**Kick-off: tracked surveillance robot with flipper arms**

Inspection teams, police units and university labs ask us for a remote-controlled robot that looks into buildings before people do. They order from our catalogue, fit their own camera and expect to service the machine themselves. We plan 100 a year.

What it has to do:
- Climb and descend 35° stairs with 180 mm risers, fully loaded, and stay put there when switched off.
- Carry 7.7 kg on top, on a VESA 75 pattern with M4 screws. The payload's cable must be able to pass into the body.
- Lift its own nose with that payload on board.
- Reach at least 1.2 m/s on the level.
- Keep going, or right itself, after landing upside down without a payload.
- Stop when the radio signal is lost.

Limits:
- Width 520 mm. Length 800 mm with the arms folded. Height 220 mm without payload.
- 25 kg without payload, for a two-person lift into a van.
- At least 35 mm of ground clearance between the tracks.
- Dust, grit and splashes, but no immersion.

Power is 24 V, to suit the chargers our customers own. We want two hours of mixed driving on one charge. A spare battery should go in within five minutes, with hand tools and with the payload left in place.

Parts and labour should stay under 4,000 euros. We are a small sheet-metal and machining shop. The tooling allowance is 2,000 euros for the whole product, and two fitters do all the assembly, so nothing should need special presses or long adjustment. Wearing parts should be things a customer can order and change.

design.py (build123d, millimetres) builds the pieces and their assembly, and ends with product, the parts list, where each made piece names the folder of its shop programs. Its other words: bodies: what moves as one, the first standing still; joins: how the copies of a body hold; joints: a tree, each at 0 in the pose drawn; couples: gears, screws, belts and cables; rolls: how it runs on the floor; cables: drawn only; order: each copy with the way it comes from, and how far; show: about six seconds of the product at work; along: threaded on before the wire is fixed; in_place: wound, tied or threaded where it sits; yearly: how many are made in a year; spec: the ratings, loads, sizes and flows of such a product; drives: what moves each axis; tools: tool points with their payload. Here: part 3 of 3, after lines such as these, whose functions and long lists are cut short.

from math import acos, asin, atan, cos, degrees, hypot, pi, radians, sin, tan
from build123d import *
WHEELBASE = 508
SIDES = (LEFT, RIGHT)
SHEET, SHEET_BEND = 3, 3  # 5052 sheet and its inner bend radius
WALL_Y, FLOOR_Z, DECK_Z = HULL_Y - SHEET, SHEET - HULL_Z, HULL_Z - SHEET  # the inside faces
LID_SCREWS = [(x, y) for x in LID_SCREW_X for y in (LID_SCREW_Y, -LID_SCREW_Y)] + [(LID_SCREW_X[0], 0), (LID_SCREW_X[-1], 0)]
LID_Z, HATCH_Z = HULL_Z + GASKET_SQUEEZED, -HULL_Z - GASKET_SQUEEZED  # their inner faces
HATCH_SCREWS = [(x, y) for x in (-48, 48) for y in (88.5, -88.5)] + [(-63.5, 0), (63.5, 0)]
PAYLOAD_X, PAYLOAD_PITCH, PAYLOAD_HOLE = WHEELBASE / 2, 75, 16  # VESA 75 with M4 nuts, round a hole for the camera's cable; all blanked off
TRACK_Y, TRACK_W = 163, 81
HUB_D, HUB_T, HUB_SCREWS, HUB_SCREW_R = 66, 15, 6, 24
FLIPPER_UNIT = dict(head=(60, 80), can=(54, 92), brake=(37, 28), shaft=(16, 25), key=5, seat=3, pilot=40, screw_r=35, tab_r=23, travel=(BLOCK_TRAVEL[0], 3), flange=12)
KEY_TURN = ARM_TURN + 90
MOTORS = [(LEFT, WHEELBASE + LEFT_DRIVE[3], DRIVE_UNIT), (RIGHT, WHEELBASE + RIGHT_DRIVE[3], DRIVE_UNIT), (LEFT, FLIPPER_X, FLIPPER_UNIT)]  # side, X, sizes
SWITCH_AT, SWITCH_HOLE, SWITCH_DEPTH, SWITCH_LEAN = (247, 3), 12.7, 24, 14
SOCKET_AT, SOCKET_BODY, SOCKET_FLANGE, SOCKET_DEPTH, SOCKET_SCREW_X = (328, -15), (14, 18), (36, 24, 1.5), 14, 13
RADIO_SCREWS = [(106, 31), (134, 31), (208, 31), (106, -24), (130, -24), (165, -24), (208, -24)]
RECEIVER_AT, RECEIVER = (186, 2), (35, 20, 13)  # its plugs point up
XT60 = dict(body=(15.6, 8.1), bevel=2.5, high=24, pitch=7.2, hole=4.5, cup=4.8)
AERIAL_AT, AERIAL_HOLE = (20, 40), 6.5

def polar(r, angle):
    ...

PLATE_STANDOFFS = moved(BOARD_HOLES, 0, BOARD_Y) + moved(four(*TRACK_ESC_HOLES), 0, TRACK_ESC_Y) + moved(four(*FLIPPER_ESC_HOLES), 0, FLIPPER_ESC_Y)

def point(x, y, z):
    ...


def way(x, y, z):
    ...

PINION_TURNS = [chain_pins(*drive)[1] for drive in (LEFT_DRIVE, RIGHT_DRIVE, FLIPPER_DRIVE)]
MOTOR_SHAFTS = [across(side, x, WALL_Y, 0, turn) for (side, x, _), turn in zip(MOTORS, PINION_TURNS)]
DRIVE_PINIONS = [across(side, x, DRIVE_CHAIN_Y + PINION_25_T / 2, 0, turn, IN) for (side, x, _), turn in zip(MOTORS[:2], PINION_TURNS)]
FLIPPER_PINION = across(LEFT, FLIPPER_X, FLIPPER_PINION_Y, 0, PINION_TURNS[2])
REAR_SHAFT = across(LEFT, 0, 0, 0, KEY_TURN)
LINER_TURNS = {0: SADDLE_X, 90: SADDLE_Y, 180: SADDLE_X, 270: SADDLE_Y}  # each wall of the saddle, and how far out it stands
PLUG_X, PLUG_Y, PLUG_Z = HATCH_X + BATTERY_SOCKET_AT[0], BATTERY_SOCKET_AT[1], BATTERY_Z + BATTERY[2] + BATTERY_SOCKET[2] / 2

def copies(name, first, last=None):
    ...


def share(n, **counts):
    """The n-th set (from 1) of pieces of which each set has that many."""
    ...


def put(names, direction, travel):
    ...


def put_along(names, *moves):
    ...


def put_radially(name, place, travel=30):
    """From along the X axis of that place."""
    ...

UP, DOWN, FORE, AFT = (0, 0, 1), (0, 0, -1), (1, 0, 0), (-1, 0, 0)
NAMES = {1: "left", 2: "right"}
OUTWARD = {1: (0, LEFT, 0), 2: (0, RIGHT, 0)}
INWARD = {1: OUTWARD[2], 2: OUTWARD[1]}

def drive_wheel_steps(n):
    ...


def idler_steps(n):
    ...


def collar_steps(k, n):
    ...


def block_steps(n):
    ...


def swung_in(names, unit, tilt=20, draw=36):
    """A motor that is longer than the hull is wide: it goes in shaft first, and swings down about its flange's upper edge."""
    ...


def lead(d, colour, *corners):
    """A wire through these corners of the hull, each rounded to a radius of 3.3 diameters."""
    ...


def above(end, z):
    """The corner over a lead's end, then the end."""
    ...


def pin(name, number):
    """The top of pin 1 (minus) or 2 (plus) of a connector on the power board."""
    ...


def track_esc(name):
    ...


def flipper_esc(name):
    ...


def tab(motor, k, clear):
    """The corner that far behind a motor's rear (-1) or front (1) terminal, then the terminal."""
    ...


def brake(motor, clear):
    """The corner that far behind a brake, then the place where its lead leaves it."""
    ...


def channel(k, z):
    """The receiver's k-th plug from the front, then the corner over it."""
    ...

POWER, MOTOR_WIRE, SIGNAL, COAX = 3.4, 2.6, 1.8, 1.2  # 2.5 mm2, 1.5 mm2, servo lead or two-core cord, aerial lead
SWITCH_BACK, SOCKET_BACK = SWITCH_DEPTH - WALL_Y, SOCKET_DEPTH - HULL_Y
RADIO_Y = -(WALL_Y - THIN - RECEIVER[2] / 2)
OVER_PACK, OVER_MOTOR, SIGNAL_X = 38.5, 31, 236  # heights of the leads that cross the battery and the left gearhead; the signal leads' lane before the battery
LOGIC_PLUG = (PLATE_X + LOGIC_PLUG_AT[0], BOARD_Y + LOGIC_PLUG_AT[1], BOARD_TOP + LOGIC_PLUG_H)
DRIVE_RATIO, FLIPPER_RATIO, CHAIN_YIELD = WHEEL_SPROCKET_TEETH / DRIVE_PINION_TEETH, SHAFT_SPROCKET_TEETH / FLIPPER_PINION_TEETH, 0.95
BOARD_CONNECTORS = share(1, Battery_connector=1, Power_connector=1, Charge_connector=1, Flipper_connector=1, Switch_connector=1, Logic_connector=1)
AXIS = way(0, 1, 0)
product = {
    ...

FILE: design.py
    "joints": [  # all turn without end; blocks and motors also slide in slots to tension tracks and chains, and are listed as locked
        {"name": "flipper", "type": "hinge", "on": "flipper", "moves": "hull", "at": point(0, 0, 0), "axis": way(0, -1, 0)},
        *[{"name": f"{side} wheel", "type": "hinge", "on": "hull", "moves": f"{side} wheel", "at": point(WHEELBASE, SIDES[n - 1] * TRACK_Y, 0), "axis": AXIS} for n, side in NAMES.items()],
        *[{"name": f"{side} idler", "type": "hinge", "on": "hull", "moves": f"{side} idler", "at": point(0, SIDES[n - 1] * TRACK_Y, 0), "axis": AXIS} for n, side in NAMES.items()],
        *[{"name": f"{name} motor", "type": "hinge", "on": "hull", "moves": f"{name} motor", "at": point(x, side * WALL_Y, 0), "axis": AXIS} for name, (side, x, _) in zip(("left", "right", "flipper"), MOTORS)],
    ],
    "couples": [
        *[{"follows": f"{side} motor", "drive": f"{side} wheel", "between": [f"Drive pinion-{n}", f"Wheel sprocket-{n}"], "belt": f"{side.title()} chain-1", "ratio": DRIVE_RATIO} for n, side in NAMES.items()],
        *[{"follows": f"{side} idler", "drive": f"{side} wheel", "between": [f"Idler core-{n}", f"Drive core-{n}"], "belt": f"Track-{n}"} for n, side in NAMES.items()],
        {"follows": "flipper motor", "drive": "flipper", "between": ["Flipper pinion-1", "Shaft sprocket-1"], "belt": "Flipper chain-1", "ratio": FLIPPER_RATIO},
    ],
    "drives": [
        *[{"joint": f"{side} wheel", "by": [f"Drive motor-{n}", f"Drive motor shaft-{n}"], "brake": True,
           "rated": round(4.1 * DRIVE_RATIO * CHAIN_YIELD, 1), "peak": round(6.5 * DRIVE_RATIO * CHAIN_YIELD, 1), "speed": round(300 * 6 / DRIVE_RATIO)} for n, side in NAMES.items()],
        {"joint": "flipper", "by": ["Flipper motor-1", "Flipper motor shaft-1"], "brake": True,
         "rated": round(32 * FLIPPER_RATIO * CHAIN_YIELD), "peak": round(42 * FLIPPER_RATIO * CHAIN_YIELD), "speed": round(10.7 * 6 / FLIPPER_RATIO)},
    ],
    "tools": [{"on": "Lid-1", "at": point(PAYLOAD_X, 0, LID_Z + SHEET), "payload_kg": 7.7}],
    # Supply rails
    #   24 V pack: LiFePO4 battery, 9.6 Ah, 25 A steady, 40 A for 30 s -> power board -> 30 A fuse -> main switch, which is the stop: it cuts all three drives, and their brakes fall in
    #   24 V flipper: main switch -> 5 A fuse -> flipper controller
    #   24 V payload: main switch -> 2 A fuse -> JST VH outlet on the power board, under the lid's cable hole; nothing is plugged in
    #   24 V charge: charge socket, 5 A -> 7.5 A fuse -> battery
    #   5 V: regulator on the power board, 1 A -> receiver
    # Loads
    #   left and right motor, each 8.5 A rated, limited to 13 A for 10 s, with a thermal switch at its brushes: channels 1 and 2 of the track controller, 1.5 mm2 leads; its supply leads are 2.5 mm2
    #   flipper motor, 2.9 A rated, its limit set to 3.6 A: the flipper controller, 1.5 mm2 leads and supply leads
    #   three brakes, 0.3 A each: a two-core cord from the controllers' brake outputs, which lift them only while the motor is driven; the tracks' hold 13 N m each, the flipper's 150
    #   receiver: a two-core 5 V lead, two servo leads to the track controller, one to the flipper controller, and coax to the aerial; each is drawn as one cord
    #   both controllers stop and drop their brakes when the signal is lost; there are no encoders, sensors or fans
    "cables": [
        *[lead(POWER, colour, (PLUG_X, y, PLUG_Z), (x, y, PLUG_Z), (x, pin("battery", number)[1], PLUG_Z), *above(pin("battery", number), PLUG_Z))  # the loop lets the pack down through the hatch, to be unplugged
          for number, colour, x, y in ((2, "red", 303, PLUG_Y + XT60["pitch"] / 2), (1, "black", 297, PLUG_Y - XT60["pitch"] / 2))],
        lead(POWER, "red", (SWITCH_AT[0], SWITCH_BACK, SWITCH_AT[1] - 9), (SWITCH_AT[0], -70, SWITCH_AT[1] - 9), (SWITCH_AT[0], -36, 17), *above(pin("switch", 1), 17)),
        lead(POWER, "red", (SWITCH_AT[0], SWITCH_BACK, SWITCH_AT[1] + 9), (SWITCH_AT[0], -72, SWITCH_AT[1] + 9), (SWITCH_AT[0], -48, 24), *above(pin("switch", 2), 24)),
        lead(MOTOR_WIRE, "red", (SOCKET_AT[0] - 3, SOCKET_BACK, SOCKET_AT[1]), (SOCKET_AT[0] - 3, -89, SOCKET_AT[1]), (SOCKET_AT[0] - 3, -89, 5), (280, -86, 5), *above(pin("charge", 2), 5)),
        lead(MOTOR_WIRE, "black", (SOCKET_AT[0] + 3, SOCKET_BACK, SOCKET_AT[1]), (SOCKET_AT[0] + 3, -84, SOCKET_AT[1]), (SOCKET_AT[0] + 3, -84, 10), (286, -82, 10), *above(pin("charge", 1), 10)),
        lead(POWER, "red", *above(pin("tracks", 2), 27)[::-1], *above(track_esc("supply +"), 27)),
        lead(POWER, "black", *above(pin("tracks", 1), 21)[::-1], *above(track_esc("supply -"), 21)),
        lead(MOTOR_WIRE, "red", *above(track_esc("left +"), 9)[::-1], (326, 12, 9), (332, -62, 22), *tab(0, -1, 16)),
        lead(MOTOR_WIRE, "black", *above(track_esc("left -"), 15)[::-1], (325, 14, 15), (329, -70, 28), *tab(0, 1, 24)),
        lead(MOTOR_WIRE, "red", *above(track_esc("right +"), OVER_MOTOR)[::-1], (400, 70, OVER_MOTOR), *tab(1, -1, 18)),
        lead(MOTOR_WIRE, "black", *above(track_esc("right -"), OVER_MOTOR)[::-1], (400, 80, OVER_MOTOR), *tab(1, 1, 26)),
        lead(SIGNAL, "blue", *above(track_esc("left brake"), -2)[::-1], (300, 32, -2), (325, 24, -2), (325, -68, -2), (340, -79, 4), *brake(0, 9)),
        lead(SIGNAL, "blue", *above(track_esc("right brake"), 0)[::-1], (305, 89, 12), (335, 87, OVER_MOTOR), (395, 87, OVER_MOTOR), *brake(1, 14)),
        lead(MOTOR_WIRE, "red", *above(pin("flipper", 2), 6)[::-1], *above(flipper_esc("supply +"), 6)),
        lead(MOTOR_WIRE, "black", *above(pin("flipper", 1), 0)[::-1], *above(flipper_esc("supply -"), 0)),
        lead(MOTOR_WIRE, "black", *above(flipper_esc("motor -"), OVER_PACK)[::-1], (130, -62, OVER_PACK), (108, -79, 30), *tab(2, 1, 13)),
        lead(MOTOR_WIRE, "red", *above(flipper_esc("motor +"), OVER_PACK)[::-1], (132, -70, OVER_PACK), (108, -86, 32), *tab(2, -1, 19)),
        lead(SIGNAL, "blue", *above(flipper_esc("brake"), OVER_PACK)[::-1], (142, -78, OVER_PACK), (112, -97, 20), *brake(2, 8)),
        lead(SIGNAL, "white", *channel(0, 21), (290, RADIO_Y, 21), *above(flipper_esc("signal"), 21)),
        lead(SIGNAL, "white", *channel(1, 24), (SIGNAL_X + 2, RADIO_Y, 24), (SIGNAL_X + 2, 30, -8), *above(track_esc("left signal"), -8)),
        lead(SIGNAL, "white", *channel(2, 27), (SIGNAL_X, RADIO_Y, 27), (SIGNAL_X, 34, -5), *above(track_esc("right signal"), -5)),
        lead(SIGNAL, "red", *channel(3, 30), (SIGNAL_X + 4, RADIO_Y, 30), (SIGNAL_X + 4, 20, 2), *above(LOGIC_PLUG, 2)),
        lead(COAX, "grey", (RECEIVER_AT[0] - RECEIVER[0] / 2, RADIO_Y, RECEIVER_AT[1]), (56, RADIO_Y, RECEIVER_AT[1]), (40, -70, 22), *above((*AERIAL_AT, LID_Z + SHEET - 9), 22)),
    ],
    "order": [
        {"put": ["Hull tray-1"]},  # nuts and studs are clinched into tray and deck on the press, before the hull is welded
        put(share(1, Hatch_nut=len(HATCH_SCREWS)), UP, 10),
        put(share(1, Floor_stud=8), DOWN, 20),
        put(share(1, Wall_nut=4), INWARD[2], 10),
        {"group": "deck", "steps": [{"put": ["Hull deck-1"]}, put(share(1, Lid_nut=len(LID_SCREWS)), DOWN, 8)]},
        put(["@deck"], AFT, 60),
        put(["Hull nose-1"], FORE, 70),
        *[put([f"Axle boss-{n}"], OUTWARD[n], 20) for n in NAMES],  # welded on one mandrel
        *[step for n in NAMES for step in (
            {"group": f"block {n}", "steps": block_steps(n)},
            put_along([f"@block {n}"], (24, -SIDES[n - 1] * 20, 0), (0, 0, 90)),
            put(share(n, Lock_washer=4), OUTWARD[n], 20),
            put(share(n, Lock_screw=4), OUTWARD[n], 25),
        )],
        {"group": "radio", "steps": [{"put": ["Radio plate-1"]}, put(share(1, Radio_plate_nut=len(RADIO_SCREWS)), INWARD[2], 10)]},
        put_along(["@radio"], (0, 30, 0), (0, 0, 90)),
        put(share(1, Radio_plate_screw=len(RADIO_SCREWS)), OUTWARD[2], 20),
        put_along(share(2, Drive_motor=1, Drive_motor_shaft=1), (0, 33, 0), (-48, 0, 0), (0, 0, 90)),
        put_along(share(1, Drive_motor=1, Drive_motor_shaft=1), (0, -33, 0), (0, 0, 6), (-75, 0, 0), (0, 0, 90)),
        *[put(share(n, **{name: 4}), OUTWARD[n], 25) for n in NAMES for name in ("Motor_washer", "Motor_screw")],
        swung_in(["Flipper motor-1", "Flipper motor shaft-1"], FLIPPER_UNIT),
        put(["Slot cover-1"], OUTWARD[1], 30),
        put(share(3, Motor_screw=4), OUTWARD[1], 25),
        {"group": "strap", "steps": [{"put": ["Strap-1"]}, put(share(1, Strap_eyelet=4), AFT, 10), put(share(1, Eyelet_washer=4), FORE, 10)]},
        put(["@strap"], AFT, 20),
        put(share(1, Tension_washer=4), AFT, 20),
        put(share(1, Tension_screw=4), AFT, 35),
        *[put_along([f"Spacer bearing-{n}"], (0, -SIDES[n - 1] * 5, 0), (4, 0, 0), (0, 0, 70)) for n in NAMES],
        put_along(copies("Shaft collar", 1, 2), (4, 0, 0), (0, 0, 70)),
        put(["Rear shaft-1"], OUTWARD[1], 370),
        put(copies("Collar screw", 1, 2), UP, 50),
        *collar_steps(3, 2), *collar_steps(4, 2), *collar_steps(5, 2),
        put(["Bronze washer-1"], OUTWARD[2], 130),
        put(["Bronze washer-2"], OUTWARD[1], 130),
        *[put_radially(f"Motor key-{n}", MOTOR_SHAFTS[n - 1], 12) for n in NAMES],
        *[put([f"Drive pinion-{n}"], OUTWARD[n], 25) for n in NAMES],
        *[put_radially(f"Drive pinion screw-{n}", DRIVE_PINIONS[n - 1] * Rot(0, 0, 90)) for n in NAMES],
        put_along(["Flipper motor key-1"], Vector(FLIPPER_UNIT["seat"], 0, 0).rotate(Axis.Y, -PINION_TURNS[2]), (0, 25, 0)),  # pressed down into its seat, whose round end keeps it on the shaft
        put(["Flipper pinion-1"], OUTWARD[1], 30),
        put_radially("Flipper pinion screw-1", FLIPPER_PINION * Rot(0, 0, 90), 15),
        put_along(["Sprocket key-1"], (3 * cos(radians(KEY_TURN)), 0, 3 * sin(radians(KEY_TURN))), (0, 110, 0)),
        put(["Shaft sprocket-1"], OUTWARD[1], 130),
        put_radially("Sprocket screw-1", REAR_SHAFT * Rot(0, 0, 90)),
        *[put([c], OUTWARD[1], 110) for c in copies("Spacer bearing", 3, 4)],
        {"put": ["Flipper chain-1"], "in_place": "opened"},
        put(["Front axle-1"], OUTWARD[1], 350),
        put(share(1, Boss_screw=2), DOWN, 20),
        *[step for n, side in NAMES.items() for step in (
            put([f"Thrust washer-{n}"], OUTWARD[n], 70),
            {"group": f"{side} wheel", "steps": drive_wheel_steps(n)},
            put([f"@{side} wheel"], OUTWARD[n], 90),
            put([f"Thrust washer-{n + 2}"], OUTWARD[n], 25),
            put([f"Axle collar-{n}"], OUTWARD[n], 25),
            put([f"Axle collar screw-{n}"], UP, 20),
            {"put": [f"{side.title()} chain-1"], "in_place": "opened"},
            {"group": f"{side} idler", "steps": idler_steps(n)},
            put([f"@{side} idler"], OUTWARD[n], 110),
            {"put": [f"Track-{n}"], "in_place": "wound"},  # an endless belt, laid over one wheel and rolled onto the other with the blocks slid forward
            put_radially(f"Arm key-{n}", REAR_SHAFT, 15),
            {"group": f"{side} arm", "steps": [{"put": [f"Arm-{n}"]}, put([f"Arm hub-{n}"], INWARD[n], 20), put(share(n, Hub_screw=HUB_SCREWS), INWARD[n], 50)]},
            put([f"@{side} arm"], OUTWARD[n], 60),
            put_radially(f"Hub set screw-{n}", REAR_SHAFT),
            put_radially(f"Arm set screw-{2 * n - 1}", REAR_SHAFT, 35),
            put_radially(f"Arm set screw-{2 * n}", REAR_SHAFT * Rot(0, 0, 180), 35),
        )],
        {"group": "saddle", "steps": [
            {"put": ["Battery saddle-1"]},
            put(share(1, Battery_pad=2), DOWN, 80),
            *[put_along([f"Battery liner-{k + 1}"], (*polar(-10, turn), 0), (0, 0, -80)) for k, turn in enumerate(LINER_TURNS)],
        ]},
        put(["@saddle"], UP, 90),
        put(copies("Stud nut", 1, 4), UP, 20),
        put_along(["Receiver-1"], (0, 5, 0), (0, 0, 60)),
        put_along(["Main switch-1"], (0, 32, 0), (0, 0, 70)),
        put(["Switch boot-1"], OUTWARD[2], 30),
        {"group": "board", "steps": [{"put": ["Power board-1"]}, put(BOARD_CONNECTORS, UP, 30)]},
        {"group": "electronics", "steps": [
            {"put": ["Electronics plate-1"]},
            put(share(1, Tall_standoff=len(PLATE_STANDOFFS)), DOWN, 15),
            put(["@board"], UP, 20),
            put(["Track controller-1", "Flipper controller-1"], UP, 20),
            put(share(1, Board_screw=len(PLATE_STANDOFFS)), UP, 35),
        ]},
        put(["@electronics"], UP, 90),
        put(copies("Stud nut", 5, 8), UP, 20),
        put(["Charge socket-1"], OUTWARD[2], 20),
        put(share(1, Socket_screw=2), OUTWARD[2], 15),
        {"group": "plug", "steps": [{"put": ["Charge plug-1"]}, put(["Plug cap-1"], AFT, 10)]},
        put(["@plug"], OUTWARD[2], 15),
        put(["Service cover-1"], OUTWARD[2], 15),
        put(share(1, Cover_screw=2), OUTWARD[2], 20),
        {"group": "battery", "steps": [{"put": ["Battery-1"]}, {"put": ["Pull tape-1"], "in_place": "wound"}, put(["Battery plug-1"], FORE, 15)]},
        put(["@battery"], DOWN, 90),
        put(["Hatch gasket-1"], DOWN, 10),
        put(share(1, Hatch_stop=len(HATCH_SCREWS)), DOWN, 10),
        {"group": "hatch", "steps": [{"put": ["Hatch-1"]}, put(copies("Battery liner", 5, 6), UP, 10)]},
        put(["@hatch"], DOWN, 20),
        put(share(1, Hatch_screw=len(HATCH_SCREWS)), DOWN, 20),
        put(["Lid gasket-1"], UP, 10),
        put(share(1, Lid_stop=len(LID_SCREWS)), UP, 10),
        {"group": "lid", "steps": [
            {"put": ["Lid-1"]},
            put(share(1, Payload_nut=4), DOWN, 10),
            put(share(1, Blanking_screw=4, Blanking_plug=1, Aerial=1), UP, 15),
            put(["Aerial nut-1"], DOWN, 15),
        ]},
        put(["@lid"], UP, 25),
        put(share(1, Lid_screw=len(LID_SCREWS)), UP, 20),
    ],
    "show": [
        {"move": {"flipper": -40}, "seconds": 2},
        {"move": {"left wheel": 360, "right wheel": 360}, "seconds": 1.5},
        {"move": {"flipper": 10}, "seconds": 2.5},
        {"move": {"left wheel": 450, "right wheel": 450}, "seconds": 1},
    ],
    "rolls": {"along": [0, -1, 0], "wheels": [[f"{side} idler", f"Idler core-{n}"] for n, side in NAMES.items()], "driven_by": "left idler"},
    "spec": {
        "grams": 20400,
        "volts": 24,
        "mates": [["Lid-1", "VESA 75"]],
        "loads": [{"joint": "flipper", "newton_metres": 70}, *[{"joint": f"{side} wheel", "newton_metres": 7.3} for side in NAMES.values()]],  # fully equipped: lifting the nose, and on a 35 degree stair
    },
}
